Subject: Bench arm for screwdriving

We build automation equipment and sell it through dealers. Their customers, small assembly firms, want a six-axis collaborative arm that works beside people and drives M4 screws with a corded inline screwdriver. We expect to sell 4,000 a year.

The arm must carry 5 kg at 850 mm, with every joint turning at 180°/s. Each joint needs a full turn each way, wherever bench and arm leave room. We want it to return to a point within ±0.05 mm, and to feel a push at the tool from any side. If the power fails while it stands loaded, the tool may sink 30 mm at most. A technician must then be able to free a joint by hand.

Two people carry it in, so arm, base plate, screwdriver and a small threaded test plate must stay under 30 kg together. The base may take 350 mm square of a 38 mm thick bench top. The shop air is dusty and things get splashed: IP54. Apart from the screwdriver's cord, no wires outside the arm.

It has to fit what we already have:
- pedestals with four M8 threads and two 8 mm dowels, all on a 132 mm circle;
- tools to ISO 9409-1-50-4-M6;
- a control box that gives 48 V and at most 12 A;
- a screwdriver with a 36 mm round body and 3 N m of torque.

Dealers do the repairs. They should be able to change one joint with hand tools, and without lining up the arm again.

Works cost should stay below €9,000, or the dealers' price won't hold. Our trade is machining and assembly. Our lathes take work up to 200 mm across and 400 mm long. Skilled fitters are scarce, so one person at a bench must be able to build and test a joint.

**Design reasoning**

**What the load asks**

The shoulder, J2, has the worst case. The payload alone asks 5 × 9.81 × 0.85 = 42 N m. With the arm's own weight at full stretch I estimate 118 N m, still to be tested. The wrist needs about 11 N m, also an estimate. At 180°/s a joint turns at 30 rpm.

**Design decisions**

1. **Two joint sizes for six axes.** Six tailored joints would be lightest, but each needs its own castings, motor and gear, and the cost aim rules that out. A single size fails on weight. The large motor and gear weigh about 1.34 kg more than the small ones, so three of them at the wrist add 4 × 9.81 × 0.85 = 33 N m at J2. I use a 116 mm module for J1 to J3 and a 76 mm one for J4 to J6. J3 is stronger than it needs to be, but it adds no new parts.

2. **Strain wave gears on the joint's axis.** A planetary gear with one arc minute of backlash would lose 0.25 mm at 850 mm. A 101:1 strain wave gear has practically none, and its crossed roller bearing carries the next link. The output encoder resolves 19 bits: 2π × 850 / 524,288 = 0.01 mm.

| | J1 to J3 | J4 to J6 |
|---|---|---|
| Needed at the worst joint, estimated | 118 N m | 11 N m |
| Motor through gear, at 75% | 1.6 × 101 × 0.75 = 121 N m | 0.25 × 101 × 0.75 = 19 N m |
| Gear, mean load | 140 N m | 14 N m |
| Controller's limit | 150 N m | 28 N m |
| Gear, repeated peak | 204 N m | 36 N m |

   The motors turn at 30 × 101 = 3,030 rpm; they are rated for 3,100 and 3,300.

3. **Wires through the middle.** Slip rings would allow endless turning, but the brief asks for one turn each way, and they add cost and wear. Each joint has a cable tube inside its hollow motor shaft, which turns with the output and leaves a passage of 19 mm or 11 mm. The wires lie loose in a braid, tied at both ends, so twist doesn't reach the plugs. AWG16 carries the 12 A to the elbow; AWG20 behind a 5 A fuse goes on to the wrist.

4. **A brake that catches, then slips.** A pin that locked the rotor outright would send the moving arm's whole inertia through the gear. Here the pin catches a light four-armed star, held between two friction linings. On a large joint 135 N gives 2 × 0.35 × 135 × 18 mm = 1.7 N m, or 172 N m at the output. That holds the 118 and stays under the gear's 204. Four arms let the rotor turn 90° at most, or 0.89° at the joint. With J2 to J5 all sinking at full stretch and the bit upright, the tool drops about 26 mm before the stars are caught. Two arms would double that. A knob on the solenoid lifts the pin by hand.

5. **Links in short lengths.** An upper arm in one piece would be 425 + 116 = 541 mm long, too long for the lathes. I join modules with aluminium tubes 235 and 247 mm long, with turned ends bonded in. Stiffness sets the diameter: a 60 mm tube with the same 4 mm wall would bend three times as much as the 86 mm upper tube. A pin in each bonded end runs in one straight keyway, which keeps the joint axes parallel.

6. **Seams that come apart and go back true.** Large seams have a pilot, two dowels 120° apart and a V-clamp in halves. At 4 N m each M5 screw pulls about 4 kN. On 15° flanks with friction of 0.15, the faces are pressed with π × 4 / tan 23.5° = 29 kN, and hold 0.15 × 29 kN × 41 mm = 178 N m. In the wrist a clamp as deep as this would leave a neck 47 mm across, narrower than the gear's 50 mm output ring, so six radial M3 screws hold a spigot there. One is 10° out of step, so the seam goes together one way only. Rubber rings cover both kinds.

7. **Keeping splashes out.** Each output has a PTFE ring pressed on the housing's bore by an O-ring, squeezed from 1.5 to 1.3 mm. It takes up wear and run-out. Lids sit on foam gaskets; the wrist's spigots have O-rings.

8. **Feeling the tool.** Reading motor current would be cheaper, but gear friction hides a light push. The tool flange hangs on a 7075 flexure with four spokes, 3 mm wide and 6 mm thick, which carry strain gauges.

9. **Holding the screwdriver.** A split clamp grips the 36 mm body, square to the last axis and 66 mm from the flange. The flange's recess centres the bracket and a diamond pin clocks it.

10. **Standing on the bench.** The foot fits the 132 mm circle. On a bench it stands on a 300 mm square plate, 10 mm thick, with four M8 bolts 270 mm apart through the top. A 180 N m tipping moment puts 180 / (2 × 0.27) = 333 N on each of two bolts.

**Making it**

- Housings and rear plates: die-cast A380. At 12,000 large housings a year the dies pay. Walls have draft, and bearing and gear seats have 0.5 mm left for the lathe.
- Elbow bend: sand-cast A356, because its inside is wider than both openings.
- Lids: moulded polypropylene. Tie bridges and posts: moulded polyamide.
- Foot, output flanges, tube ends, tool flange and sensor housing: turned 6061-T6, anodised, with the seam faces left bare for earthing.
- Clamps: 7075-T6 rings, turned and sawn in two.
- Rotor shafts: 42CrMo4, turned and ground at their seats.
- Brake stars and friction washers: blanked C45, hardened.
- Bracket, cap and test plate: machined 6061-T6, powder coated.
- Bought: gears, frameless motors, bearings, seals, encoders, solenoids, connectors, screwdriver and screw presenter.

**Assembly and service**

1. Bond the stator into the housing. Lower in the rotor with its bearings, and screw on the rear plate.
2. Bolt on the gear, then the output flange with its cable tube.
3. Stack the brake and turn its nut until the star slips at the set torque. Fit solenoid, board and encoders, and run the joint in on the bench. A jig on its two seams then gives the output encoder's zero, which is stored in the joint's board.
4. Build upward from the foot, threading the wires and closing each seam. Before tightening a V-clamp, turn the outer unit clockwise until dowels and slots bear; the jig and every repair do the same.
5. Plug the wires, close the lids and calibrate. Fit bracket and screwdriver.

To change a joint, take off its lid, cut the cable ties, unplug the wires and open the seams on either side. The wrist's plugs don't pass through the cable tubes, so there the outgoing wires are unplugged at their far end, under the next lid or in the tool mount.

**Check against the brief**

- 5 kg at 850 mm: to be tested. The geometry reaches 425 + 392 + 100 = 917 mm, but J2 has only about 120 N m continuous against 118. The 118 must be worked out from weighed parts; if it grows, J2 needs a stronger motor.
- 180°/s: to be tested for one joint at a time, missed for all at once under full load. The motors are rated for it, but with only 2% to spare on the large joints, which a drop of about 1 V in the wires uses up. One of these at its rated torque gives 1.6 × 317 = 507 W at its shaft, and the supply has 576 W, so they can't all do so at once. With 5 kg at full stretch J2 takes 118 × 3.14 / 0.75 = 494 W to lift, and J3 at least 21 × 3.14 / 0.75 = 88 W for the payload, too much together even before the motors' losses. J2 alone leaves 576 − 494 = 82 W for its motor's losses, the other joints and the boards, so its current must be measured too. A question to the buyer: is 180°/s enough for each joint alone, with the controller slowing the others?
- A full turn each way: met where bench and arm leave room. There are no hard stops; software must keep the arm off the bench and off itself. The encoders count no turns, so each joint's board needs a battery-backed turn counter that keeps count through power-off and freeing by hand, or the wires could get overwound. The screwdriver's cord limits J6 in use.
- ±0.05 mm: to be tested.
- Feeling a push: to be tested.
- Working beside people: not shown. The sensor feels only what lies beyond it, so contact forces at links and bit must be measured to ISO/TS 15066 before release.
- Sinking under 30 mm: missed in the worst pose. The free turn alone takes 26 mm at full stretch with the bit upright, but about 41 mm with the bit held out level, and the stars' slip adds to both. Before any arm is released for work beside people, star and pin must give way to a spring-applied friction brake on each rotor, which grips at any angle, slips at 1.5 N m in the large joints and 0.25 N m in the small ones, and has a hand lever that springs back. Its room, weight and coil current have to be worked out, as J2 has only 3 N m to spare and the boards are laid out for a 5 W solenoid, and a test must show that the whole drop stays within 30 mm. The model still has the star and pin, not this brake.
- Freeing by hand: met, but the lid must come off first, and the arm must be held or propped, as a loaded joint falls once its pin is lifted.
- Under 30 kg: met, an estimated 25.8 kg.
- 350 mm square: met, 300 mm.
- IP54: to be tested. The model has no seal under the foot yet; it needs one against plate and pedestal.
- No wires outside: met from the foot's socket to the tool flange. The loop at the shoulder bends to about 7 mm radius at the end of J2's travel, where I'd like 10, so its life needs testing.
- Pedestal, tool face and screwdriver: met. The foot takes four M8 screws and two 8 mm dowels on 132 mm. The flange has four M6 threads on 50 mm, a 63 mm boss and a 31.5 mm recess. The clamp's bore is 36 mm, and 3 N m needs 3 / (2 × 0.15 × 0.018) = 556 N, little for two M5 screws.
- Supply: 48 V fits, but whether 12 A carries J2 at full load and speed isn't shown; its motor's losses must be worked out.
- Changing a joint without lining up: dowels, keyed screws and the stored zero provide for it; to be tested. It takes only hand tools: cutters, hex keys, a T10 driver and a torque wrench. The play in a large seam's slots could shift the tool by 0.06 / 40 × 850 = 1.3 mm, so these seams are always closed with the dowels against the same side.
- Lathe limits: met. The widest swing is the long-necked wrist housing's, about 177 mm, and the longest tube is 247 mm.
- One fitter per joint: to be tested. Each joint is a complete unit before it joins the arm.
- €9,000: not costed. Two shared joint sizes, short tubes and no slip rings serve it, but suppliers' prices must settle it before release.

The large seams are a weak spot. A brake set 5% high slips at 180 N m, just above what friction holds, so the dowels may have to take the rest. Their slots leave 0.06 mm of play, so the arm's calibration must be checked after such a slip. Before release the slip torque must come down: at 1.5 N m, even 5% high gives only 1.5 × 1.05 × 101 = 159 N m, and 5% low still holds 144.

design.py (build123d, millimetres) builds the pieces and their assembly, and ends with product, the parts list, where each made piece names the folder of its shop programs. Its other words: bodies: what moves as one, the first standing still; joins: how the copies of a body hold; joints: a tree, each at 0 in the pose drawn; holds_by: the pair that keeps a setting, or hand, or load; stops: copies that meet at the end of a range; couples: gears, screws, belts and cables; springs: their two ends; cables: drawn only; order: each copy with the way it comes from, and how far; show: about six seconds of the product at work; stands: false if it is held, hung or bolted down; mounted: what a wall, door or bench holds; part_of: the larger machine; yearly: how many are made in a year; spec: the ratings, loads, sizes and flows of such a product; drives: what moves each axis; tools: tool points with their payload; unit: two parts of one bought reducer or screw; harnesses: wires and cables with their ends, holds and runs, cut to length. Part 1 of 3:

FILE: design.py
"""Six-axis collaborative arm, 5 kg at 850 mm, with an inline screwdriver, on its bench plate."""
import math
from functools import cache
from types import SimpleNamespace as Sizes

from build123d import *


# ---------------------------------------------------------------- skeleton
SHOULDER_HEIGHT = 162.5  # mounting face to J2
SHOULDER_OFFSET = 137.8  # J1 to the upper tube's axis
UPPER_ARM = 425  # J2 to J3
ELBOW_OFFSET = 131.2  # upper tube back to the forearm's axis
FOREARM = 392.2  # J3 to J4
WRIST_1 = 126.7  # forearm's axis to J5, which so lies 133.3 beside J1
WRIST_2 = 99.7  # J4 to J6
WRIST_3 = 99.6  # J5 to the tool flange's face
POSE = (151.5, -70.5, 89.5, -19, 46, 0)  # J1 to J6, from the controller's zero
TRAVEL = 360  # each way, on every axis
SPEED = 180  # degrees a second
RATIO = 101  # flexspline held, rigid ring as output

# ---------------------------------------------------------------- shop standards
PITCH = {2: 0.4, 3: 0.5, 4: 0.7, 5: 0.8, 6: 1, 8: 1.25}
TAP_DRILL = {3: 2.5, 4: 3.3, 5: 4.2, 6: 5, 8: 6.8}
CLEARANCE = {2: 2.2, 3: 3.4, 4: 4.5, 5: 5.5, 6: 6.6, 8: 9}
COUNTERBORE = {3: 6, 4: 7.5}
LEAD_IN = 0.4
EDGE_BREAK = 0.5  # of cut edges that a hand meets
SLIP = 0.02  # off the radius of a spigot
DOWEL_GRIP = 0.02  # a pressed dowel's hole is reamed so much under size
DOWEL_PLAY = 0.03  # a hole or slot that slips over a dowel is so much over size
CLOSE = 0.01  # off the radius of a shaft or tube on which a hub slides
BOND = 0.04  # glue line
STOCK = 0.5  # left on die castings for the lathe
DRAFT = 1.5
GATE_LAND = 0.15  # depth of the flat on which a gate is trimmed
GLAND_W, GLAND_DEPTH = 1.4, 0.75  # groove of a static O-ring, in cords

# ---------------------------------------------------------------- joint modules
# A module's origin is where its axis (z, toward the lid) meets the axis of its side port (x).
LARGE = Sizes(
    name="Large", r=58, end=63.5, face=70, port=61.3,  # housing radius; its mouth, the output face and the port's end
    rim=36.5, slope=23, blend=(3, 1.5, 26),  # lid plane; blend radius below, above and beside the port
    lid_top=65, lid_tilt=7, crown=420, lid_taper=1.5,
    lid_screw_r=51, pillars={45: 45, 135: 35, 225: 35, 315: 45},  # angle: length of the lid's standoff
    wall=3, web=4, ledge=7, ledge_r=47.5, deck=11, plate=15.5, window=(8, 20),
    gear="25, 101 to 1, 140 N m mean load, 204 N m repeated peak, 369 momentary", gear_r=55, gear_seat=-26, gear_flange=18, gear_face=-60,
    ring_r=42.5, teeth_r=32, cam_w=10, roller=3.5, bolt=4, bolts=12, gear_bolt_r=51, out_bolt_r=38,
    gear_screw=25, out_screw=14, out_grip=5.5, gear_grams=(400, 150, 40, 520, 130),
    hat_r=45.5, hat_seal=(93, 1), ring_seal=(67, 1),  # O-rings in the gear's two bolted faces: bore, cord
    motor="80 x 18, bore 40, 48 V, 1.6 N m at 10 A rms, 4 N m peak, 3,100 rpm", motor_grams=(220, 200, 210),
    stator_r=40, air_r=29, rotor_bore_r=20, stack=18, stack_z=-15.5, winding=5,
    shaft_r=15, bearing_r=21, bearing_w=7, seal_r=20, seal_w=5, hub_r=24.5, shaft_bore_r=11.75,
    nose_seal=(17, 4), tube_r=11, passage_r=9.5, tube_seat=-75, tube_grip=0.035, clip=(13.3, 1.5, 3.2), washer_r=21, encoder_r=22, pin_r=30.5,
    board_r=47, post_r=41, posts=(16, 140, 272, 203), brake_at=240, leads_at=112, slit_at=45, way_down=45.5, way=(40, 14), bus_r=2.6,
    plugs={"J1": (36, 327), "J2": (27, 10), "J3": (26.5, 70), "J4": (28, 209),  # power at port and tube, motor, brake
           "J5": (29, 299), "J6": (27, 345), "J7": (27, 35)},  # fused outlet to the wrist, data at port and tube
    brake_slip=1.7,  # N m at the rotor, set with the nut to within 5%: 172 at the joint, where weight and payload ask 118
    preload=125,  # N on the rear bearing: keeps the rotor on its front shoulder against the gear's thrust
    rated=120, peak=150,  # the motor through a gear of 75%; the controller's limit
)
SMALL = Sizes(
    name="Small", r=38, end=46, face=47, port=45,
    rim=27, slope=22, blend=(5, 2.5, 18),
    lid_top=58, lid_tilt=5, crown=200, lid_taper=3,
    lid_screw_r=30.5, pillars={60: 40, 180: 35, 300: 40},
    wall=2.4, web=3, ledge=5.5, ledge_r=29.5, deck=5, plate=8.5, window=(7, 15),
    gear="14, 101 to 1, 14 N m mean load, 36 N m repeated peak, 70 momentary", gear_r=35, gear_seat=-18.5, gear_flange=14.5, gear_face=-42,
    ring_r=25, teeth_r=18, cam_w=7, roller=2.5, bolt=3, bolts=8, gear_bolt_r=31.8, out_bolt_r=21.7,
    gear_screw=20, out_screw=10, out_grip=5, gear_grams=(160, 50, 15, 150, 30),
    hat_r=27, hat_seal=(56, 1), ring_seal=(37.5, 0.6),
    motor="50 x 8, bore 26, 48 V, 0.25 N m at 2 A rms, 0.7 N m peak, 3,300 rpm", motor_grams=(42, 48, 32),
    stator_r=25, air_r=17.5, rotor_bore_r=13, stack=8, stack_z=-10.5, winding=4,
    shaft_r=10, bearing_r=13.5, bearing_w=4, seal_r=13, seal_w=4, hub_r=16.2, shaft_bore_r=7,
    nose_seal=(11, 3), tube_r=6.5, passage_r=5.5, tube_seat=-52, tube_grip=0.027, clip=(8.5, 1.2, 2.4), washer_r=14, encoder_r=15, pin_r=23,
    board_r=33.5, post_r=28.5, posts=(22, 140, 262), brake_at=220, leads_at=104, slit_at=85, way_down=31, way=(23.5, 12), bus_r=2,
    plugs={"J1": (21.5, 329), "J2": (21.5, 52), "J3": (21, 104), "J4": (21, 176), "J5": (20.2, 282)},  # port, tube, motor, brake, fused outlet to the tool
    brake_slip=0.25,  # 25 N m at the joint, where weight and payload ask 11
    preload=45,
    rated=14, peak=28,  # the gear's mean load; the controller's limit
)
PORT_STEP = 0.2  # the port is this much slimmer than the barrel
BARREL_WALL = 3  # round the stator
RIB = 6
SPIGOT = 2  # of the rear plate
EDGING = Sizes(t=0.8, leg=2)  # strip round the cable window
MAGNET_OVERHANG, AIR_GAP = 2, 0.6
PRELOAD_GAP, PLATE_LIP = 1, 1.5  # wave spring and lip over the rear bearing
STAR_LIFT, STAR_T, STAR_ARMS, STAR_ROOM = 3.3, 1.2, 4, 0.5  # thin, for it strikes the pin with its own inertia
STAR_RIM, STAR_ARM_ROOT, STAR_ARM_TIP = 1, 10, 4  # beyond the linings; widths of an arm
LINING_T, LINING_FRICTION = 0.5, 0.35
WASHER_T, BRAKE_SPRING, BRAKE_SPRING_FREE, KEY_PLAY = 1, 1.5, 3.5, 0.1
NUT = Sizes(t=2.5, pitch=0.75, relief=1.3, holes=4, hole_d=1.6)  # sets the slip torque; turned by a pin spanner
OLDHAM = Sizes(sleeve=1.2, float=0.15, slider=2, flange=1.5, reach=4.5, tongue=3, depth=1)  # coupling in the wave generator
FLATS_AT = 70  # how each rotor stands
STAGE = Sizes(r=36, w=5, length=34, pad=1, gap=0.8)  # rib and gap pad under a large joint's transistors
BRIDGE = Sizes(lift=10, w=6, t=2, pad_r=4)  # holds the bus on the axis, clear of the turning tube
STUD, SHORT_STUD = 8, 6  # threads of the standoffs
POST_H, POST_R, BOARD_T = 15.5, 3, 1.6
TIE_POST = Sizes(reach=6.4, w=6.2, t=1)
EYE = Sizes(length=5.8, w=3.4, window=2.2, opening=4, roof=1.6, draft=3)  # takes a cable tie of 2.5 x 1.1
READER = (4, 4, 1.2)  # encoder chip
READ_GAP, ENCODER_H = 0.8, 3
ENCODER_HUB = Sizes(wall=5, h=6.5, slit=1, jaw=2.5, screw_out=3, screw_z=4.5)  # clamp of the output ring
SLIDE_T, SLIDE_W, SLIDE_LIP = 1.5, 2.4, 0.8
SLIDE_CORD, SLIDE_CORD_GAP = 1.5, 1.3  # O-ring behind the slide ring, free and squeezed
SLIDE_LEAD_IN = Sizes(length=0.75, angle=20, round=1)  # over that O-ring, to ISO 3601-2
SOLENOID = Sizes(length=30, w=16, t=14, corner=3, seat=7.5, flange=1.5, ears=((4, 12), (4, -12)), leads=25,
                 plunger_r=3, plunger_l=14, play=0.15, tail_r=1, knob_r=3, knob_h=2.5)
PIN = Sizes(stem_r=2.5, head_r=5, head_t=2.2, stud=5, relief=1.1, play=0.015,
            spring=12, spring_free=24, spring_r=2, spring_wire=0.3, spring_rate=0.1)
BUSH = Sizes(r=5, length=6, grip=0.02, boss_r=7.5, top=STAR_LIFT - STAR_ROOM)  # guides the pin's stem in the rear plate
STROKE = STAR_T + 2 * STAR_ROOM
LID_WALL, LID_EDGE, LID_BEAD, LID_SKIRT, LID_POCKET = 2, 10, 1.4, 1.5, 7
GASKET_T, GASKET_GAP, GASKET_W = 2.5, 1.7, 3.2  # closed-cell nitrile, free and squeezed
LID_WASHER_T, LID_WASHER_GAP = 0.5, 0.4  # under each lid screw, free and squeezed
PANEL, LID_RIB = Sizes(start=142, arc=26, top=32, proud=0.5), Sizes(start=178, arc=4, top=43.5, proud=0.7)  # on the small lid's tall side

for j in (LARGE, SMALL):  # heights that follow from the stack
    j.floor = j.gear_seat + j.web
    j.front_bearing = j.floor - j.bearing_w
    j.hub_end = j.front_bearing - 1 - j.seal_w - LEAD_IN
    j.rear_bearing = j.plate - PLATE_LIP - PRELOAD_GAP - j.bearing_w
    j.cam_z = j.gear_face + 3
    j.cam_top = j.cam_z + j.cam_w + OLDHAM.slider + OLDHAM.flange
    j.seal_floor = j.gear_face - LEAD_IN - j.nose_seal[1]
    j.nose = j.seal_floor + 0.6
    j.lip_r, j.cam_r, j.nose_r = j.shaft_r - 0.5, j.shaft_r - 1, j.shaft_r - 2  # each seat passes over the next untouched
    j.cam_flat, j.brake_flat = j.shaft_r - 1.8, j.shaft_r - 1.4
    j.flats_z = j.rear_bearing + j.bearing_w - 0.3
    j.star = j.plate + STAR_LIFT
    j.washer = j.star + STAR_T + LINING_T
    j.nut = j.washer + WASHER_T + BRAKE_SPRING
    j.brake_newtons = round(1000 * j.brake_slip / (LINING_FRICTION * (j.shaft_r + j.washer_r)))
    j.board = j.plate + POST_H
    j.motor_ring = j.board - READER[2] - READ_GAP - ENCODER_H
    j.shaft_end = j.motor_ring + ENCODER_H
    j.out_ring = j.board + BOARD_T + READER[2] + READ_GAP
    j.bridge = j.board + BOARD_T + BRIDGE.lift
    j.track_r = j.encoder_r - 3.5
    j.plate_r = j.stator_r + BARREL_WALL
    j.web_r = j.seal_r - 1
    j.slide_groove_r = j.gear_r - SLIDE_T - SLIDE_CORD_GAP
    j.slide_seal = (2 * j.slide_groove_r - SLIDE_CORD + SLIDE_CORD_GAP, SLIDE_CORD)

# ---------------------------------------------------------------- seams
WIDE_BAND, NARROW_BAND, BAND_T, BAND_GAP = 13, 7.7, 1.4, 0.2
BAND_GRIP = 0.3  # their bore is moulded so much under its seat
BIG_SEAM = Sizes(r=LARGE.r, lip_r=46, neck_r=43.5, pilot_r=36.3, dowel_r=40, screw_r=51.2)
ELBOW_SEAM = Sizes(r=48, lip_r=35.8, neck_r=32.8, pilot_r=25.6, dowel_r=29.3, screw_r=40.9)
NECK = Sizes(core_r=39.2, land=7.5)  # inside a large side port
LIP_T, FLANK = 2.4, 15  # V-flange: thickness at its tip, flank angle
CLAMP_W, CLAMP_GAP, CLAMP_LUG, CLAMP_SPOT, CLAMP_THREAD = 12.5, 1.2, 7, 8.8, 10.5
CLAMP_TAKE_UP = 0.9  # between its bore and the necks
FOAM_W, FOAM_T, FOAM_GAP = 4, 0.8, 0.55  # seal in the clamp, free and squeezed
DOWEL_D, DOWEL_L, DOWELS_AT = 4, 10, (30, 150)  # not opposite: a seam goes together one way only
PILOT, DOWEL_PROUD = 5, 3  # the pilot guides before the dowels meet
DOWEL_HOLE, DOWEL_SLOT = DOWEL_L - DOWEL_PROUD + 0.5, Sizes(w=4.06, travel=0.6, depth=DOWEL_PROUD + 0.5)
COLLAR_R, SOCKET_R, SOCKET_DEPTH, CUP_R, FLANGE_CUP_R = 37, 33.5, 9, 28.5, 25  # collar and spigot of a screwed seam
SEAM_SCREWS, SEAM_SCREW_AT, SEAM_SINK = (30, 90, 150, 210, 270, 320), 4.5, 5.6  # the odd one keys the seam
SEAM_CORD, SEAM_SEAL_AT = 1, 1.2  # O-ring on the spigot, between the seam's face and its screws
SEAM_SEAL = (2 * SOCKET_R - (1 + GLAND_DEPTH) * SEAM_CORD, SEAM_CORD)
LONG_PORT = WRIST_1 - SMALL.face - NARROW_BAND  # neck of wrist 2

# ---------------------------------------------------------------- links
BENCH_TOP = 100  # above the end of the G-clamp's screw, which hangs under it
BENCH_T, BENCH_WASHER = 38, Sizes(r=15, t=1.5)
PLATE_W, PLATE_T, PLATE_BOLTS, PLATE_CORNER = 300, 10, 270, 5
FOOT = Sizes(r=75.5, rim=16, cone=77, bolt_r=66, hole=8.5, seat=22, sink=(13.5, 6.5), pocket_r=8.5, pocket_at=67.5, pocket_angle=120,
             room_r=54, roof=80, pin_r=66, pin_d=8, pin_l=16, slot=2, socket_z=30, socket_x=66.5, socket_spot=30, socket_d=20, socket_l=12, tie=(0, 41), tie_l=40)
EARTH = Sizes(r=40, angles=(0, 180), thread=8, washer=0.5, lug=0.8)  # two M4 terminals in the foot's roof
FOOT_H = SHOULDER_HEIGHT - LARGE.face
UPPER_TUBE = Sizes(r=43, bore_r=39, flare=27, cone=14)  # flare: from the seam's face to the tube
FORE_TUBE = Sizes(r=37.5, bore_r=34.5, flare=23, cone=10)
FLARE_LAND, FLARE_BLEND, TUBE_LAP, TUBE_SEAT = 2.5, 8, 25, 0.5  # lap and bored seat
TUBE_KEY = Sizes(d=2, length=6, back=5, proud=1, way_w=2.05, way_depth=1.1)  # a pin in each spigot, a keyway along the tube
WRIST_END = 2  # collar between the forearm tube and the flat ring
SEAM_X = LARGE.port + WIDE_BAND / 2  # face of a large side port, and of the elbow bend's
UPPER_TUBE.length = UPPER_ARM - 2 * (SEAM_X + UPPER_TUBE.flare)
FORE_TUBE.length = FOREARM - SEAM_X - FORE_TUBE.flare - SMALL.port - NARROW_BAND - WRIST_END
ELBOW_FACE = ELBOW_OFFSET - LARGE.face
ELBOW_WALL, ELBOW_END_WALL = 4, 5

# ---------------------------------------------------------------- tool end, along the last module's z
SENSOR = Sizes(end=-88.5, socket_z=-63.5, flat_x=37, flat_w=12,
               shelf=-70, shelf_r=24, seat=-76.5, seat_r=34, bolt_r=29, sink=4, pin_d=3, pin_l=8, pins=(20, 200))
FLEXURE = Sizes(t=6, rim_r=25, hub_r=15, spoke=3, corner=3.2, bolt_r=10, pilot_r=4, pin_d=4, pin_l=10)
FLANGE = Sizes(r=36.5, top=-89, boss_r=31.5, boss_h=6.5, recess_r=15.75, recess=6.5, bolt_r=25, thread=9.5, pin_d=6, pin_depth=7, sink=7,  # ISO 9409-1-50-4-M6
               back=-84.8, plug_r=33.7, seal_z=-86.8, seal_r=32.8, cord=1.5, hub_thread=7.1)
GAUGE_TAB = Sizes(at=(0, -27), w=9, length=3, t=0.3, way=12)  # the foil's terminals on the flexure's rim, and their way up through the shelf
TOOL_BOARD = Sizes(r=33, lift=1, notch=(10, 8), tie_x=-15, plugs={"J1": (-17, 17), "J2": (13, 0), "J3": (0.5, -10)})
DIAMOND_PIN = Sizes(shank=8, head=6, land=1.8, flank=30, play=0.01)  # clocks the bracket in the flange's pin hole
BRACKET = Sizes(t=8, pilot=3, reach=66, height=24, ears=62, screw_y=24.5, thread=12, gap=1, cap_r=25, cap_t=8)
DRIVER = Sizes(r=18, top=26, red=-84, grip=-186, nose=-198, tip=-246, plug=78, boot=134)  # along the tool, from J6
PRESENTER = Sizes(w=108, length=235, h=150, step=42, front_h=93, pick=8)
FIXTURE = Sizes(w=160, t=20, corner=1, grid=50, thread=7, sink=4.6, at=(705, -507))
G_CLAMP = Sizes(at=(30, 7), throat=53, spine=17, rise=50, t=16, web=6, pad_r=10,  # from the fixture's middle and its upper face
                opening=75, boss=18, screw_d=10, screw_l=62)

UP = (Align.CENTER, Align.CENTER, Align.MIN)
DOWN = (Align.CENTER, Align.CENTER, Align.MAX)
ALONG_X = Rot(0, 90, 0)  # lays z along x
FLIP = Rot(0, 180, 0)


# ================================================================ sketch and feature helpers
def tan(degrees):
    return math.tan(math.radians(degrees))


def on_circle(r, degrees, z=0):
    return (r * math.cos(math.radians(degrees)), r * math.sin(math.radians(degrees)), z)


def bolt_circle(r, count, z=0):
    return [on_circle(r, (k + 0.5) * 360 / count, z) for k in range(count)]


def corners(profile):
    """A profile's corners are (r, z), (r, z, chamfer) or (r, z, "R", radius). Gives (point, middle of the arc that ends there)."""
    out = []
    for k, (r, z, *edge) in enumerate(profile):
        here = Vector(r, z)
        if not edge:
            out.append((here, None))
            continue
        back, on = ((Vector(*profile[(k + step) % len(profile)][:2]) - here).normalized() for step in (-1, 1))
        if edge[0] == "R":
            half = math.radians(back.get_angle(on)) / 2
            leg, middle = edge[1] / math.tan(half), here + (back + on).normalized() * edge[1] * (1 / math.sin(half) - 1)
        else:
            leg, middle = edge[0], None
        out += [(here + back * leg, None), (here + on * leg, middle)]
    return out


def half_section(profile, plane=Plane.XZ):
    points = corners(profile)
    with BuildSketch(plane) as sketch:
        with BuildLine():
            for (start, _), (end, middle) in zip(points, points[1:] + points[:1]):
                Line(start, end) if middle is None else ThreePointArc(start, middle, end)
        make_face()
    return sketch.sketch


PORT_SECTION = Plane((0, 0, 0), x_dir=(0, 0, -1), z_dir=(0, -1, 0))  # (r, x) about the side port


def turned(profile):
    with BuildPart() as piece:
        revolve(half_section(profile), Axis.Z)
    return piece.part


def ring_profile(inner, outer, low, high, *edge):
    return [(inner, low, *edge), (outer, low, *edge), (outer, high, *edge), (inner, high, *edge)]


def flatted(r, flat):
    with BuildSketch() as bore:
        Circle(r)
        Rectangle(3 * r, 2 * flat, mode=Mode.INTERSECT)
    return bore.sketch


def drill(d, depth):
    Cylinder(d / 2, depth, align=DOWN, mode=Mode.SUBTRACT)


def drilled_depth(size, depth):
    return depth + 2 * PITCH[size]


def tap(size, depth):
    drill(size, depth)
    drill(TAP_DRILL[size], drilled_depth(size, depth))


def countersink(d):
    Cone(0, d / 2, d / 2, align=DOWN, mode=Mode.SUBTRACT)


def v_flange(seam, face, way):
    """From the seam's face over the lip and neck to the shoulder; way is +1 if the piece lies above its face."""
    root = LIP_T + (seam.lip_r - seam.neck_r) * tan(FLANK)
    return [(seam.lip_r, face, LEAD_IN), (seam.lip_r, face + way * LIP_T), (seam.neck_r, face + way * root),
            (seam.neck_r, face + way * WIDE_BAND / 2)]


def dowel_places(seam, frame):
    return [frame * Rot(0, 0, angle) * Pos(seam.dowel_r, 0) for angle in DOWELS_AT]


def dowel_holes(seam, frame):
    """The half of a clamped seam that has the pilot keeps the dowels, pressed in."""
    with Locations(*dowel_places(seam, frame)):
        drill(DOWEL_D - DOWEL_GRIP, DOWEL_HOLE)
        countersink(DOWEL_D + 2 * LEAD_IN)


def dowel_slot(at, grown=0):
    with BuildSketch(at) as slot:
        SlotCenterToCenter(DOWEL_SLOT.travel, DOWEL_SLOT.w + 2 * grown)
    return slot.sketch


def dowel_slots(seam, frame):
    """The other half takes them in radial slots, and so is centred by the pilot alone."""
    for at in dowel_places(seam, frame):
        extrude(dowel_slot(at), -DOWEL_SLOT.depth, mode=Mode.SUBTRACT)
        loft([dowel_slot(at, LEAD_IN), dowel_slot(at * Pos(0, 0, -LEAD_IN))], mode=Mode.SUBTRACT)


def seam_spigot(face):
    """From the tip of a screwed seam's spigot, over the groove of its O-ring, to its shoulder."""
    r, floor = SOCKET_R - SLIP, SOCKET_R - GLAND_DEPTH * SEAM_CORD
    low, high = (face - SEAM_SEAL_AT + side * GLAND_W * SEAM_CORD / 2 for side in (-1, 1))
    return [(r, face - SOCKET_DEPTH, LEAD_IN), (r, low), (floor, low), (floor, high), (r, high), (r, face)]


def seam_screw_places(r, frame):
    """Round a screwed seam whose face is the frame's origin and whose spigot points to -z."""
    return [frame * Rot(0, 0, angle) * Pos(r, 0, -SEAM_SCREW_AT) * ALONG_X for angle in SEAM_SCREWS]


def seam_countersinks(frame):
    with Locations(*seam_screw_places(COLLAR_R, frame)):
        drill(3.2, 4)
        with Locations((0, 0, -0.7)):
            Cone(SEAM_SINK / 2 - 1.5, SEAM_SINK / 2 + 0.1, 1.6, mode=Mode.SUBTRACT)


def seam_threads(frame):
    with Locations(*seam_screw_places(SOCKET_R, frame)):
        tap(3, SOCKET_R - CUP_R + 1)


# ================================================================ housings
def rim_plane(j, lift=0):
    return Plane((0, 0, j.rim + lift), x_dir=(1, 0, tan(j.slope)), z_dir=(-tan(j.slope), 0, 1))


def rim_oval(j, r, lift=0):
    """The sloping oval that is a circle of radius r when seen along the axis."""
    with BuildSketch(rim_plane(j, lift)) as oval:
        Ellipse(r * math.hypot(1, tan(j.slope)), r)
    return oval.sketch


@cache
def port_blend(r, crotch, side, way):
    """Blend between barrel and port, below (way -1) or above the port, widening from the crotch to the sides."""
    sections = []
    for step in range(-12, 13):
        turn = math.radians(7.2 * step)
        ball = crotch + (side - crotch) * math.sin(turn) ** 2
        y, z = (r - PORT_STEP + ball) * math.sin(turn), way * (r - PORT_STEP + ball) * math.cos(turn)
        centre = Vector(math.sqrt((r + ball) ** 2 - y * y), y, z)
        to_barrel, to_port = Vector(-centre.X, -y, 0).normalized(), Vector(0, -y, -z).normalized()
        between = (to_barrel + to_port).normalized()
        a, middle, b = (centre + toward * (ball + 0.06) for toward in (to_barrel, between, to_port))
        root = centre + between * (ball + 1) / between.dot(to_port)
        sections.append(Wire([Edge.make_three_point_arc(a, middle, b), Edge.make_line(b, root), Edge.make_line(root, a)]))
    return Solid.make_loft(sections)


def port_face(j, port):
    return port + (WIDE_BAND / 2 if j is LARGE else NARROW_BAND)


def lid_side_room(j):
    """What the slide from the lid's side forms: the stator barrel, the cable way round it, and the ribs."""
    top, deck, ledge = j.rim + j.r * tan(j.slope) + 1, j.deck + STOCK, j.gear_seat + j.ledge
    wall_r = j.r - j.wall - (top - ledge) * tan(0.8)
    barrel_r = j.plate_r + (deck - j.floor) * tan(DRAFT)
    trough = [(barrel_r, j.floor, "R", 1.5), (j.ledge_r - 0.3, j.floor, "R", 1), (j.ledge_r, ledge)] if j is LARGE else [(barrel_r, ledge, "R", 0.8)]
    with BuildPart() as room:
        revolve(half_section([
            (0, j.front_bearing + STOCK), (j.bearing_r - STOCK - 0.3, j.front_bearing + STOCK), (j.bearing_r - STOCK, j.floor),
            (j.stator_r - 1.3, j.floor, "R", 0.8), (j.stator_r - 0.4, deck), (j.plate_r, deck), *trough,
            (wall_r, ledge, "R", 0.8), (j.r - j.wall, top), (0, top)]), Axis.Z)
        with BuildSketch(Plane.XY.offset(deck)):
            for angle in j.pillars:
                with Locations(Rot(0, 0, angle) * Pos(j.stator_r + 1.5, 0)):
                    Rectangle(j.r - j.stator_r, RIB, align=(Align.MIN, Align.CENTER))
        extrude(amount=j.floor - deck - 1, taper=-1, mode=Mode.SUBTRACT)
    return room.part


def gear_side_room(j):
    """What the slide from the output side forms: the gear's pocket round the hub of the front bearing."""
    mouth, seat, bore = -j.end - STOCK, j.gear_seat - STOCK, j.web_r - STOCK
    return turned([
        (0, mouth), (j.gear_r - 0.4, mouth), (j.gear_r - 0.4 - (seat - mouth) * tan(1), seat, "R", 0.8),
        (j.hat_r, seat), (j.hat_r - 0.8, j.gear_seat + 0.3), (j.hub_r + 0.5, j.gear_seat + 0.3, "R", 0.8),
        (j.hub_r, j.hub_end), (bore, j.hub_end), (bore - 0.3, j.front_bearing + STOCK), (0, j.front_bearing + STOCK)])


def port_side_room(j, port):
    """What the slide in the side port forms: the port's bore, the pocket round a large neck, and the cable window."""
    face = port_face(j, port) + STOCK
    lean = face * tan(0.7)
    bore = (BIG_SEAM.pilot_r if j is LARGE else SOCKET_R) - STOCK / 2
    with BuildPart() as room:
        if j is LARGE:
            neck, wall = BIG_SEAM.lip_r + STOCK / 2, j.r - j.wall
            revolve(half_section([(0, 0), (NECK.core_r - lean, 0), (NECK.core_r, face), (0, face)], PORT_SECTION), Axis.X)
            with BuildSketch(Plane.YZ.offset(face)):  # four lands carry the pilot bore and the dowels' slots
                with Locations(*[Rot(0, 0, angle + side) * Pos(bore + 1, 0) for angle in DOWELS_AT for side in (90, -90)]):
                    Rectangle(6, NECK.land)
            extrude(amount=-face, taper=-0.7, mode=Mode.SUBTRACT)
            revolve(half_section([(neck + lean, 0), (wall - lean, 0), (wall, face), (neck, face)], PORT_SECTION), Axis.X)
        revolve(half_section([(0, 0), (bore - lean, 0), (bore, face), (0, face)], PORT_SECTION), Axis.X)
        Cylinder(j.r - 0.5, 3 * j.r, rotation=(0, 0, 180), mode=Mode.SUBTRACT)
        with Locations(Pos(j.plate_r + 1.5, 0, j.window[0]) * ALONG_X):
            Cone(j.window[1] - 1, j.window[1], j.r - j.plate_r, align=UP)
    return room.part


def housing_skin(j, port):
    with BuildPart() as skin:
        with Locations((0, 0, -j.end - STOCK)):
            Cylinder(j.r, 3 * j.r, align=UP, rotation=(0, 0, 180))
        with Locations(ALONG_X):
            Cylinder(j.r - PORT_STEP, (port if j is LARGE else port_face(j, port)) + STOCK, align=UP)
            if j is LARGE:
                Cylinder(BIG_SEAM.lip_r + 2, port_face(j, port) + STOCK, align=UP)
        below, above, beside = j.blend
        add(port_blend(j.r, below, beside, -1))
        add(port_blend(j.r, above, beside, 1))
        split(bisect_by=rim_plane(j), keep=Keep.BOTTOM)
    return skin.part


def motor_bores(j):
    """Deck, stator seat, front bearing seat and the web under it, from the lid's side inward."""
    seat = j.stator_r + BOND / 2
    return [(j.lid_screw_r + 3.2, j.deck + 1), (j.lid_screw_r + 3.2, j.deck), (seat, j.deck, LEAD_IN), (seat, j.stack_z),
            (j.bearing_r + LEAD_IN, j.stack_z), (j.bearing_r + LEAD_IN, j.floor), (j.bearing_r + BOND / 3, j.floor - LEAD_IN),
            (j.bearing_r + BOND / 3, j.front_bearing), (j.web_r, j.front_bearing), (j.web_r, j.hub_end - 1)]


def seal_bore(j):
    return [(j.seal_r + LEAD_IN, j.hub_end), (j.seal_r, j.hub_end + LEAD_IN), (j.seal_r, j.front_bearing - 1), (j.web_r - 1, j.front_bearing - 1)]


def gear_bore(j):
    return [(j.r + 1, -j.end), (j.gear_r + SLIP, -j.end, LEAD_IN), (j.gear_r + SLIP, j.gear_seat), (j.hat_r - 0.5, j.gear_seat)]


def port_outside(j, port):
    face = port_face(j, port)
    if j is LARGE:
        return [(BIG_SEAM.pilot_r - 1, face), *v_flange(BIG_SEAM, face, -1), (j.r + 1, port)]
    return [(SOCKET_R - 1, face), (COLLAR_R, face, 0.3), (COLLAR_R, port), (j.r + 1, port)]


def port_bore(j, port):
    face = port_face(j, port)
    r, depth = (BIG_SEAM.pilot_r, PILOT + 1) if j is LARGE else (SOCKET_R, SOCKET_DEPTH + 1)
    return [(r + LEAD_IN, face), (r, face - LEAD_IN), (r, face - depth), (r - 2, face - depth)]


def housing(j, port):
    face = port_face(j, port)
    skin, rooms = housing_skin(j, port), [lid_side_room(j), gear_side_room(j), port_side_room(j, port)]
    with BuildPart() as case:
        add(skin)
        for room in rooms:
            add(room, mode=Mode.SUBTRACT)
        revolve(half_section([*motor_bores(j), (0, j.hub_end - 1), (0, j.deck + 1)]), Axis.Z, mode=Mode.SUBTRACT)
        revolve(half_section([*gear_bore(j), (j.hat_r - 0.5, -j.end - 1), (j.r + 1, -j.end - 1)]), Axis.Z, mode=Mode.SUBTRACT)
        revolve(half_section([*seal_bore(j), (j.web_r - 1, j.hub_end)]), Axis.Z, mode=Mode.SUBTRACT)
        outside, bore = port_outside(j, port), port_bore(j, port)
        revolve(half_section([*bore[::-1], *outside[1:], (j.r + 1, face + 1), (bore[-1][0], face + 1)], PORT_SECTION), Axis.X, mode=Mode.SUBTRACT)
        with Locations(*[Pos(at) * FLIP for at in bolt_circle(j.gear_bolt_r, j.bolts, j.gear_seat)]):
            tap(j.bolt, j.ledge + 1.5)
        with Locations(*[on_circle(j.lid_screw_r, angle, j.deck) for angle in j.pillars]):
            tap(3, 8)
        if j is LARGE:
            dowel_slots(BIG_SEAM, Pos(face, 0, 0) * ALONG_X)
        else:
            seam_countersinks(Pos(face, 0, 0) * ALONG_X)
    return case.part


def make_large_housing():
    return housing(LARGE, LARGE.port)


def make_small_housing():
    return housing(SMALL, SMALL.port)


def make_long_neck_housing():
    return housing(SMALL, LONG_PORT)


# ================================================================ lids
def lid_dome(j, inset):
    """The lid's tapered wall and tilted crown, so far inside the outer face."""
    r, reach = j.r - 0.6 - inset, 1.4 * j.r
    crown = Plane(Pos(0, 0, j.lid_top - inset) * Rot(0, -j.lid_tilt, 0))
    with BuildPart() as dome:
        Cone(r + j.rim * tan(j.lid_taper), r - (80 - j.rim) * tan(j.lid_taper), 80, align=UP)
        with BuildSketch(Plane(crown.origin, x_dir=crown.x_dir, z_dir=(0, -1, 0))):
            with BuildLine():
                curve = Bezier((0, 0), (reach / 2, 0), (reach, -reach ** 2 / 2 / j.crown))
                Polyline(curve @ 1, (reach, -90), (0, -90), (0, 0))
            make_face()
        revolve(axis=Axis(crown.origin, crown.z_dir), mode=Mode.INTERSECT)
        fillet(dome.faces().sort_by(Axis.Z)[-1].edges().sort_by(SortBy.LENGTH)[-1], LID_EDGE - inset)
    return dome.part


def lid_seat(j, angle):
    return j.plate + j.pillars[angle] + LID_WALL


def pocket_outline(j, angle, width, z):
    with BuildSketch(Plane.XY.offset(z)) as pocket:
        with Locations(Rot(0, 0, angle) * Pos(j.lid_screw_r + 6, 0)):
            SlotCenterToCenter(12, width)
    return pocket.sketch


def lid_outside(j):
    dome = lid_dome(j, 0)
    with BuildPart() as lid:
        add(dome)
        if j is SMALL:  # a rib from the bead up to the far screw, and a raised panel beside it
            wall = lambda z, proud: (j.r - 0.6 + (j.rim - z) * tan(j.lid_taper) + proud, z)
            for mark in (PANEL, LID_RIB):
                field = [wall(10, -1), wall(10, mark.proud), wall(mark.top, mark.proud), wall(mark.top + 1.5, -1)]
                revolve(half_section(field, Plane.XZ.rotated((0, 0, mark.start))), Axis.Z, mark.arc)
        split(bisect_by=rim_plane(j, 1))
        loft([rim_oval(j, j.r + out, lift) for out, lift in ((LID_BEAD + 0.1, -LID_SKIRT), (LID_BEAD, 2), (LID_BEAD - 0.4, 3), (-2, 4.5))], ruled=True)
        split(bisect_by=Plane.YZ.offset(-j.r - LID_BEAD))  # land of the gate
        for angle in j.pillars:
            extrude(pocket_outline(j, angle, LID_POCKET, lid_seat(j, angle)), 16, taper=-2, mode=Mode.SUBTRACT)
    return lid.part


def lid_inside(j):
    dome = lid_dome(j, LID_WALL)
    with BuildPart() as room:
        add(dome)
        for angle in j.pillars:
            extrude(pocket_outline(j, angle, LID_POCKET + 3.2, lid_seat(j, angle) - LID_WALL), 16, taper=-2, mode=Mode.SUBTRACT)
        split(bisect_by=rim_plane(j))
        loft([rim_oval(j, j.r + 0.3, -LID_SKIRT), rim_oval(j, j.r + 0.2, GASKET_GAP)])
        with Locations(*[on_circle(j.lid_screw_r, angle, lid_seat(j, angle)) for angle in j.pillars]):
            Cylinder(CLEARANCE[3] / 2, LID_WALL + 1, align=DOWN)
    return room.part


def lid(j):
    outside, inside = lid_outside(j), lid_inside(j)
    with BuildPart() as cover:
        add(outside)
        add(inside, mode=Mode.SUBTRACT)
    return cover.part


def make_large_lid():
    return lid(LARGE)


def make_small_lid():
    return lid(SMALL)


def lid_gasket(j):
    stretch = math.hypot(1, tan(j.slope))
    with BuildPart() as gasket:
        with BuildSketch():
            Ellipse((j.r - 0.2) * stretch, j.r - 0.2)
            Ellipse((j.r - 0.2 - GASKET_W) * stretch, j.r - 0.2 - GASKET_W, mode=Mode.SUBTRACT)
        extrude(amount=GASKET_T)
    return gasket.part


def make_large_lid_gasket():
    return lid_gasket(LARGE)


def make_small_lid_gasket():
    return lid_gasket(SMALL)


# ================================================================ made parts of a module
def output_flange_profile(j):
    """Seam side, seat of the slide ring, the recess that centres it on the gear's rigid ring, and the seats of the shaft's seal and the cable tube."""
    top, slide_r, bore = j.gear_face + 1.5, j.gear_r - SLIDE_T, j.tube_r + 0.5
    lip, seal_r = slide_seat(j) + SLIDE_W + 0.1, j.nose_seal[0]
    gear_side = [(j.slide_groove_r, slide_seat(j)), (j.slide_groove_r, lip), (slide_r + SLIDE_LIP, lip), (slide_r + SLIDE_LIP, top, 1),
                 (j.ring_r + SLIP, top, LEAD_IN), (j.ring_r + SLIP, j.gear_face), (seal_r, j.gear_face, LEAD_IN), (seal_r, j.seal_floor), (bore, j.seal_floor)]
    if j is LARGE:
        pilot = BIG_SEAM.pilot_r - SLIP
        return [(bore, j.tube_seat, LEAD_IN), (pilot, -j.face - PILOT, LEAD_IN), (pilot, -j.face),
                *v_flange(BIG_SEAM, -j.face, 1), (j.gear_r - 0.5, -j.end), (j.gear_r - 0.5, slide_seat(j)), *gear_side]
    return [(bore, j.tube_seat, LEAD_IN), (FLANGE_CUP_R, j.tube_seat), (FLANGE_CUP_R, -j.face - SOCKET_DEPTH, LEAD_IN), *seam_spigot(-j.face),
            (j.r - PORT_STEP, -j.face), (j.r - PORT_STEP, slide_seat(j)), *gear_side]


def bolt_seat(j):
    return j.gear_face - j.out_grip


def slide_seat(j):
    return -j.end + 1 if j is LARGE else -j.end - 0.25


def output_flange(j):
    with BuildPart() as flange:
        revolve(half_section(output_flange_profile(j)), Axis.Z)
        with Locations(*bolt_circle(j.out_bolt_r, j.bolts, j.gear_face)):
            drill(CLEARANCE[j.bolt], j.out_grip)
        with Locations(*bolt_circle(j.out_bolt_r, j.bolts, bolt_seat(j))):
            drill(COUNTERBORE[j.bolt], bolt_seat(j) - j.tube_seat)
        if j is LARGE:
            dowel_holes(BIG_SEAM, Pos(0, 0, -j.face) * FLIP)
        else:
            seam_threads(Pos(0, 0, -j.face))
    return flange.part


def make_large_output_flange():
    return output_flange(LARGE)


def make_small_output_flange():
    return output_flange(SMALL)


def slide_ring_profile(j):
    """Floats in its groove. The O-ring behind it presses it on the housing's bore, and takes up wear, warmth and run-out.
    Both mouths have a lead-in, so it goes over the greased O-ring either way up."""
    bore, outer, lead_in = j.gear_r - SLIDE_T, j.gear_r + SLIP, SLIDE_LEAD_IN
    mouth = bore + lead_in.length * tan(lead_in.angle)
    return [(outer, 0), (outer, SLIDE_W), (mouth, SLIDE_W), (bore, SLIDE_W - lead_in.length, "R", lead_in.round), (bore, lead_in.length, "R", lead_in.round), (mouth, 0)]


def make_large_slide_ring():
    return turned(slide_ring_profile(LARGE))


def make_small_slide_ring():
    return turned(slide_ring_profile(SMALL))


def cable_tube_profile(j):
    """Pressed into the output flange; passes clear through the rotor shaft and carries the output encoder ring."""
    head, seat, top, run = j.tube_seat - 1.5, j.tube_r + 0.5 + j.tube_grip, j.out_ring + ENCODER_HUB.h + 0.5, j.tube_r - SLIP
    return [(j.passage_r, head, "R", 1.4), (j.tube_r + 2, head), (j.tube_r + 2, j.tube_seat), (seat, j.tube_seat), (seat, j.seal_floor, 0.3),
            (run, j.seal_floor), (run, top, 0.3), (j.passage_r, top, "R", 0.6)]


def make_large_cable_tube():
    return turned(cable_tube_profile(LARGE))


def make_small_cable_tube():
    return turned(cable_tube_profile(SMALL))


def ground_seats(j):
    """(radius, from, to) under the flange's seal, the wave generator, the housing's seal, the front bearing, and the rear bearing with the brake."""
    seat = j.shaft_r + 0.005
    return [(j.nose_r, j.nose, j.gear_face), (j.cam_r - CLOSE, j.gear_face, j.cam_top), (j.lip_r, j.cam_top, j.front_bearing),
            (seat, j.front_bearing, j.floor), (seat, j.rear_bearing, j.washer + WASHER_T)]


def rotor_shaft_profile(j):
    """Steps up from the gear's end to the rotor, and down again over the brake nut's thread to the encoder ring."""
    nose, cam, lip, seat, _ = (r for r, *_ in ground_seats(j))
    shoulder, rotor, collar, ring = j.shaft_r + 1.2, j.rotor_bore_r - BOND / 2, j.rotor_bore_r + 1.5, j.shaft_r - 1 - SLIP
    magnets, groove_r, groove, relief = j.stack_z - MAGNET_OVERHANG, j.clip[0], j.cam_z - j.clip[1] - 0.1, j.washer + WASHER_T
    return [(j.shaft_bore_r, j.nose), (nose, j.nose, LEAD_IN), (nose, j.gear_face), (cam, j.gear_face, 0.3), (cam, groove), (groove_r, groove), (groove_r, j.cam_z),
            (cam, j.cam_z), (cam, j.cam_top), (lip, j.cam_top, 0.3), (lip, j.front_bearing), (seat, j.front_bearing, 0.3),
            (seat, j.floor), (shoulder, j.floor), (shoulder, j.floor + 1), (collar, j.floor + 1), (collar, magnets), (rotor, magnets),
            (rotor, j.rear_bearing - 1, LEAD_IN), (shoulder, j.rear_bearing - 1), (shoulder, j.rear_bearing), (seat, j.rear_bearing),
            (seat, relief), (j.shaft_r - 0.6, relief), (j.shaft_r - 0.6, relief + NUT.relief), (j.shaft_r, relief + NUT.relief),
            (j.shaft_r, j.motor_ring, 0.5), (ring, j.motor_ring), (ring, j.shaft_end, 0.3), (j.shaft_bore_r, j.shaft_end, 0.3)]


def rotor_shaft(j):
    with BuildPart() as shaft:
        revolve(half_section(rotor_shaft_profile(j)), Axis.Z)
        for flat, low, high in ((j.cam_flat, j.nose, j.cam_top), (j.brake_flat, j.flats_z, j.shaft_end)):  # flats for wave generator, brake and encoder
            with Locations((0, flat + 2, low), (0, -flat - 2, low)):
                Box(2 * j.shaft_r, 4, high - low, align=UP, mode=Mode.SUBTRACT)
    return shaft.part


def make_large_rotor_shaft():
    return rotor_shaft(LARGE)


def make_small_rotor_shaft():
    return rotor_shaft(SMALL)


def solenoid_place(j):
    return Rot(0, 0, j.brake_at) * Pos(j.pin_r, 0, j.plate + SOLENOID.seat)


def solenoid_screws(j):
    return [tuple((solenoid_place(j) * Pos(*ear)).position) for ear in SOLENOID.ears]


def pin_rest(j):
    return on_circle(j.pin_r, j.brake_at, j.plate + BUSH.top)


STAGE_AT = Rot(0, 0, LARGE.plugs["J3"][1]) * Pos(STAGE.r, 0, LARGE.board - STAGE.gap)


def board_posts(j):
    return [on_circle(j.post_r, angle, j.board) for angle in j.posts]


def rear_plate_r(j):
    return j.post_r + POST_R + 1 if j is LARGE else j.lid_screw_r + 3


def rear_plate_casting(j):
    under, rim_r, bore = j.deck - STOCK, rear_plate_r(j), j.bearing_r - STOCK
    with BuildPart() as plate:
        revolve(half_section([
            (bore, j.rear_bearing), (j.hub_r, j.rear_bearing), (j.hub_r + 0.2, under, "R", 0.8), (j.stator_r - 3.2, under, "R", 0.8),
            (j.stator_r - 3, j.deck - SPIGOT), (j.stator_r + STOCK, j.deck - SPIGOT), (j.stator_r + STOCK + 0.1, under), (rim_r, under),
            (rim_r - 0.2, j.plate), (j.bearing_r - 1.4, j.plate), (j.bearing_r - 1.5, j.plate - PLATE_LIP - STOCK),
            (bore - 0.3, j.plate - PLATE_LIP - STOCK)]), Axis.Z)
        split(bisect_by=Plane.ZX.offset(GATE_LAND - rim_r))
        if j is LARGE:  # ears under the standoffs
            with BuildSketch(Plane.XY.offset(under)):
                for angle in j.pillars:
                    with Locations(Rot(0, 0, angle) * Pos(j.lid_screw_r - 4, 0)):
                        RectangleRounded(14, 9, 3)
            extrude(amount=j.plate - under, taper=2)
            with BuildSketch(STAGE_AT):  # the rib that leads the transistors' heat into the housing
                RectangleRounded(STAGE.w, STAGE.length, 1.5)
            extrude(amount=STAGE.gap - POST_H, taper=-DRAFT)
        with Locations(pin_rest(j)):  # boss of the brake pin's bush
            Cone(BUSH.boss_r + 0.2, BUSH.boss_r, BUSH.top, align=DOWN)
        for x, y, top in board_posts(j) + solenoid_screws(j):
            with Locations((x, y, j.plate)):
                Cone(POST_R + (top - j.plate) * tan(DRAFT), POST_R, top - j.plate, align=UP)
        with BuildSketch(Plane.XY.offset(j.deck - SPIGOT)):  # ways for the motor's leads and the bus, and the cored hole of the bush
            with Locations(Rot(0, 0, j.leads_at) * Pos(j.stator_r + 5, 0)):
                RectangleRounded(19, 11, 1.5)
            with Locations((j.plate_r + 6.5, 0)):
                Circle(6.5)
            with Locations(pin_rest(j)[:2]):
                Circle(BUSH.r - 0.8)
        extrude(amount=10, taper=-2, mode=Mode.SUBTRACT)
    return plate.part


def rear_plate_spigot(j):
    return [(j.stator_r - 1, j.deck - SPIGOT), (j.stator_r, j.deck - SPIGOT, LEAD_IN), (j.stator_r, j.deck), (j.lid_screw_r + 4, j.deck)]


def rear_plate_bore(j):
    return [(j.bearing_r + LEAD_IN, j.rear_bearing), (j.bearing_r + 0.005, j.rear_bearing + LEAD_IN),
            (j.bearing_r + 0.005, j.plate - PLATE_LIP), (j.bearing_r - 2, j.plate - PLATE_LIP)]


def rear_plate(j):
    casting = rear_plate_casting(j)
    with BuildPart() as plate:
        add(casting)
        revolve(half_section([*rear_plate_spigot(j), (j.lid_screw_r + 4, j.deck - 3), (j.stator_r - 1, j.deck - 3)]), Axis.Z, mode=Mode.SUBTRACT)
        revolve(half_section([*rear_plate_bore(j), (j.bearing_r - 2, j.rear_bearing)]), Axis.Z, mode=Mode.SUBTRACT)
        with Locations(*[on_circle(j.lid_screw_r, angle, j.plate) for angle in j.pillars]):
            drill(CLEARANCE[3], j.plate - j.deck)
        with Locations(*board_posts(j), *solenoid_screws(j)):
            tap(3, 5.5)
        with Locations(pin_rest(j)):
            Hole(BUSH.r)
    return plate.part


def make_large_rear_plate():
    return rear_plate(LARGE)


def make_small_rear_plate():
    return rear_plate(SMALL)


def keyed_bore(j):
    return flatted(j.shaft_r + KEY_PLAY, j.brake_flat + KEY_PLAY)


def brake_collar_profile(j):
    """Stands on the rear bearing's inner ring; the star's lining slips on its face."""
    low, top, bore = j.rear_bearing + j.bearing_w, j.star - LINING_T, j.brake_flat
    return [(bore, low), (j.shaft_r + 1.3, low), (j.shaft_r + 1.3, top - 1.2), (j.washer_r, top - 1.2), (j.washer_r, top), (bore, top)]


def brake_collar(j):
    with BuildPart() as collar:
        revolve(half_section(brake_collar_profile(j)), Axis.Z)
        extrude(keyed_bore(j), j.star, mode=Mode.SUBTRACT)
    return collar.part


def make_large_brake_collar():
    return brake_collar(LARGE)


def make_small_brake_collar():
    return brake_collar(SMALL)


def friction_washer(j):
    with BuildPart() as washer:
        Cylinder(j.washer_r, WASHER_T, align=UP)
        extrude(keyed_bore(j), WASHER_T, mode=Mode.SUBTRACT)
    return washer.part


def make_large_friction_washer():
    return friction_washer(LARGE)


def make_small_friction_washer():
    return friction_washer(SMALL)


def nut_holes(j):
    return bolt_circle((j.shaft_r + j.washer_r) / 2, NUT.holes, NUT.t)


def brake_nut_profile(j, bore_r):
    return [(bore_r, 0), (j.washer_r, 0), (j.washer_r, NUT.t), (bore_r, NUT.t)]


def brake_nut(j):
    with BuildPart() as nut:
        revolve(half_section(brake_nut_profile(j, j.shaft_r)), Axis.Z)
        with Locations(*nut_holes(j)):
            Hole(NUT.hole_d / 2)
    return nut.part


def make_large_brake_nut():
    return brake_nut(LARGE)


def make_small_brake_nut():
    return brake_nut(SMALL)


def star_outline(j):
    """Corners (x, y, radius) of the star wheel."""
    rim, tip = j.washer_r + STAR_RIM, j.pin_r - PIN.stem_r - STAR_ROOM
    arm = [(rim, -STAR_ARM_ROOT / 2, 2), (tip, -STAR_ARM_TIP / 2, 1.5), (tip, STAR_ARM_TIP / 2, 1.5), (rim, STAR_ARM_ROOT / 2, 2),
           *[(*on_circle(rim + 0.5, share * 360 / STAR_ARMS)[:2], 10) for share in (0.38, 0.62)]]
    return [(*tuple(Vector(x, y).rotate(Axis.Z, k * 360 / STAR_ARMS))[:2], radius) for k in range(STAR_ARMS) for x, y, radius in arm]


def brake_star(j):
    with BuildPart() as star:
        extrude(half_section([(x, y, "R", radius) for x, y, radius in star_outline(j)], Plane.XY), STAR_T)
        Hole(j.shaft_r + 0.1)
    return star.part


def make_large_brake_star():
    return brake_star(LARGE)


def make_small_brake_star():
    return brake_star(SMALL)


def brake_pin_profile(stock=0):
    """Its stem never leaves the bush, and its head (underside at z = 0) drops between the star's arms. Its stud screws into the solenoid's plunger."""
    stem, neck, top = PIN.stem_r - PIN.play + stock, PIN.head_t + PIN.relief, PIN.head_t + PIN.stud
    return [(0, -BUSH.length), (stem, -BUSH.length, 0.3), (stem, 0, "R", 0.4), (PIN.head_r, 0), (PIN.head_r, PIN.head_t, 0.6),
            (1.1, PIN.head_t), (1.1, neck), (1.5, neck), (1.5, top, 0.4), (0, top)]


def make_brake_pin():
    return turned(brake_pin_profile())


def brake_bush_profile():
    outer = BUSH.r + BUSH.grip
    return [(PIN.stem_r, -BUSH.length), (outer, -BUSH.length), (outer, 0, 0.2), (PIN.stem_r, 0, LEAD_IN)]


def make_brake_bush():
    """Leads the star's blow from the pin into the rear plate; the solenoid takes none of it."""
    return turned(brake_bush_profile())

def drive_board(j):
    with BuildPart() as board:
        with BuildSketch():
            Circle(j.board_r)
            Circle(j.tube_r + 0.8, mode=Mode.SUBTRACT)
            with Locations(Rot(0, 0, j.brake_at) * Pos(j.pin_r + 10, 0)):  # room for the solenoid
                RectangleRounded(SOLENOID.t + 21.5, SOLENOID.w + 1.5, SOLENOID.corner + 0.75, mode=Mode.SUBTRACT)
            with Locations((j.way[0], 0)):  # way for the bus and its plugs
                RectangleRounded(20, j.way[1], 1.5, align=(Align.MIN, Align.CENTER), mode=Mode.SUBTRACT)
            with Locations(on_circle(j.board_r + 2, j.leads_at)):  # way for the motor's leads
                Circle(7, mode=Mode.SUBTRACT)
            if j is SMALL:
                with Locations(*[on_circle(j.lid_screw_r + 1, angle) for angle in j.pillars]):
                    Circle(4.5, mode=Mode.SUBTRACT)
            with Locations(*[post[:2] for post in board_posts(j)]):
                Circle(1.6, mode=Mode.SUBTRACT)
        extrude(amount=BOARD_T)
    return board.part


def make_large_drive_board():
    return drive_board(LARGE)


def make_small_drive_board():
    return drive_board(SMALL)


def tie_eye(base):
    with BuildPart() as eye:
        with BuildSketch():
            RectangleRounded(EYE.length, EYE.w, 1)
        extrude(amount=base + EYE.opening + EYE.roof, taper=EYE.draft)
    return eye.part


def eye_window(base):
    """The tie is threaded through it. It is open through the base, for the mould's core pin."""
    with BuildPart() as window:
        with BuildSketch():
            Rectangle(EYE.window, EYE.w)
        extrude(amount=base + EYE.opening, taper=EYE.draft)
    return window.part


def make_tie_post():
    """Lies under a board screw, with its eye beside the bus."""
    eye, window = tie_eye(TIE_POST.t), eye_window(TIE_POST.t)
    with BuildPart() as post:
        with BuildSketch():
            with Locations((TIE_POST.reach / 2, 0)):
                SlotCenterToCenter(TIE_POST.reach, TIE_POST.w)
            Circle(1.6, mode=Mode.SUBTRACT)
        extrude(amount=TIE_POST.t)
        with Locations((TIE_POST.reach, 0)):
            add(eye)
            add(window, mode=Mode.SUBTRACT)
    return post.part


def bridge_posts(j):
    return [(x, y) for x, y, _ in board_posts(j)[1:3]]


def bridge_apex(j):
    return Rot(0, 0, (j.posts[1] + j.posts[2]) / 2) * Pos(j.bus_r + BRIDGE.w / 2 + 0.2, 0)


def tie_bridge(j):
    """Two arms from two standoffs meet beside the axis, in the eye to which the bus is tied."""
    apex, eye, window = bridge_apex(j), tie_eye(BRIDGE.t), eye_window(BRIDGE.t)
    with BuildPart() as bridge:
        with BuildSketch():
            for end in bridge_posts(j):
                SlotCenterPoint((apex.position + Vector(end)) / 2, end, BRIDGE.w)
            with Locations(apex * Pos(BRIDGE.pad_r - BRIDGE.w / 2 - 0.2, 0)):
                Circle(BRIDGE.pad_r)
            with Locations(*bridge_posts(j)):
                Circle(1.6, mode=Mode.SUBTRACT)
        extrude(amount=BRIDGE.t)
        with Locations(apex):
            add(eye)
            add(window, mode=Mode.SUBTRACT)
    return bridge.part


def make_large_tie_bridge():
    return tie_bridge(LARGE)


def make_small_tie_bridge():
    return tie_bridge(SMALL)


# ================================================================ seams
def clamp_groove(seam):
    """The V that draws two flanges together, with the room inside it."""
    half = lambda r: LIP_T + (seam.lip_r - r) * tan(FLANK)
    bottom, inner = seam.lip_r + FOAM_GAP, seam.neck_r + CLAMP_TAKE_UP
    return [(inner, CLAMP_W / 2), (inner, half(inner)), (bottom, half(bottom)), (bottom, -half(bottom)), (inner, -half(inner)), (inner, -CLAMP_W / 2)]


def clamp_half(seam):
    """Half of a turned ring. Its screws are tightened to 4 N m, 4.5 at most; the seam's faces then carry the joint's torque by friction."""
    outer = seam.r - BAND_T
    with BuildPart() as clamp:
        revolve(half_section([*clamp_groove(seam), (outer, -CLAMP_W / 2), (outer, CLAMP_W / 2)]), Axis.Z, 180)
        split(bisect_by=Plane.ZX.offset(CLAMP_GAP / 2))
        with BuildSketch(Plane.XZ.offset(-CLAMP_LUG)):  # pocket of the screw's head
            with Locations((seam.screw_r + 2.5, 0)):
                SlotCenterToCenter(5, CLAMP_SPOT)
        extrude(amount=-seam.r, mode=Mode.SUBTRACT)
        with Locations(Plane.XZ):
            with Locations((seam.screw_r, 0)):
                drill(CLEARANCE[5], CLAMP_LUG)
            with Locations((-seam.screw_r, 0)):
                tap(5, CLAMP_THREAD)
    return clamp.part


def make_large_clamp_half():
    return clamp_half(BIG_SEAM)


def make_elbow_clamp_half():
    return clamp_half(ELBOW_SEAM)


def make_clamp_foam(seam):
    bottom, short = seam.lip_r + FOAM_GAP, math.degrees(CLAMP_GAP / 2 / seam.neck_r)
    with BuildPart() as tape:
        revolve(half_section(ring_profile(bottom - FOAM_T, bottom, -FOAM_W / 2, FOAM_W / 2), Plane.XZ.rotated((0, 0, short))), Axis.Z, 180 - 2 * short)
    return tape.part


def flat_ring_profile(r, width, t=BAND_T):
    half, bore = width / 2, r - t - BAND_GRIP
    return [(bore, -half), (r, -half, "R", 0.5), (r, half, "R", 0.5), (bore, half)]


def make_large_flat_ring():
    return turned(flat_ring_profile(BIG_SEAM.r, WIDE_BAND - 2 * BAND_GAP))


def make_elbow_flat_ring():
    return turned(flat_ring_profile(ELBOW_SEAM.r, WIDE_BAND - 2 * BAND_GAP))


def make_small_flat_ring():
    """Fills its seat from shoulder to shoulder, over the screws' heads."""
    return turned(flat_ring_profile(SMALL.r, NARROW_BAND, SMALL.r - COLLAR_R))


# ================================================================ plate, foot, tubes and elbow
FOOT_BOLTS = bolt_circle(FOOT.bolt_r, 4)
FOOT_PINS = [(FOOT.pin_r, 0), (-FOOT.pin_r, 0)]
BENCH_BOLTS = [(x * PLATE_BOLTS / 2, y * PLATE_BOLTS / 2) for x in (1, -1) for y in (1, -1)]
PLATE_HOLES = {CLEARANCE[8]: BENCH_BOLTS, 8: FOOT_BOLTS, FOOT.pin_d - DOWEL_GRIP: FOOT_PINS}  # clear, tapped M8, reamed
FOOT_TIE = Pos(*FOOT.tie, FOOT.roof) * FLIP
EARTH_POINTS = [Pos(on_circle(EARTH.r, angle, FOOT.roof)) * FLIP for angle in EARTH.angles]
BASE_SOCKET = Rot(0, 0, 90) * Pos(FOOT.socket_x, 0, FOOT.socket_z) * ALONG_X


def make_bench_plate():
    with BuildPart() as plate:
        with BuildSketch():
            RectangleRounded(PLATE_W, PLATE_W, PLATE_CORNER)
        extrude(amount=PLATE_T)
        chamfer(plate.edges().filter_by(Plane.XY), EDGE_BREAK)
        for d, places in PLATE_HOLES.items():
            with Locations(*places):
                Hole(d / 2)
                with Locations(FLIP, Pos(0, 0, PLATE_T)):
                    countersink(d + 2 * LEAD_IN)
    return plate.part


def foot_profile():
    return [(FOOT.room_r, 0, 1), (FOOT.r, 0, 0.8), (FOOT.r, FOOT.rim, "R", 10), (LARGE.r, FOOT.cone, "R", 20), (LARGE.r, FOOT_H - WIDE_BAND / 2, LEAD_IN),
            *v_flange(BIG_SEAM, FOOT_H, -1)[::-1], (BIG_SEAM.pilot_r, FOOT_H, LEAD_IN), (BIG_SEAM.pilot_r, FOOT.roof), (FOOT.room_r, FOOT.roof, "R", 5)]


def foot_pocket(angle):
    """Corners of the V-shaped pocket round a foot bolt."""
    apex = FOOT.pocket_at - FOOT.pocket_r / math.sin(math.radians(FOOT.pocket_angle / 2))
    side = (FOOT.r - apex) * tan(FOOT.pocket_angle / 2)
    a, b, c = (tuple(Vector(*p).rotate(Axis.Z, angle))[:2] for p in ((FOOT.r, side), (apex, 0), (FOOT.r, -side)))
    return [a, (*b, "R", FOOT.pocket_r), c]


def foot_slot():
    """Takes the second dowel, whatever the error in their pitch."""
    with BuildSketch() as slot:
        with Locations(FOOT_PINS[1]):
            SlotCenterToCenter(FOOT.slot, FOOT.pin_d + DOWEL_PLAY)
    return slot.sketch
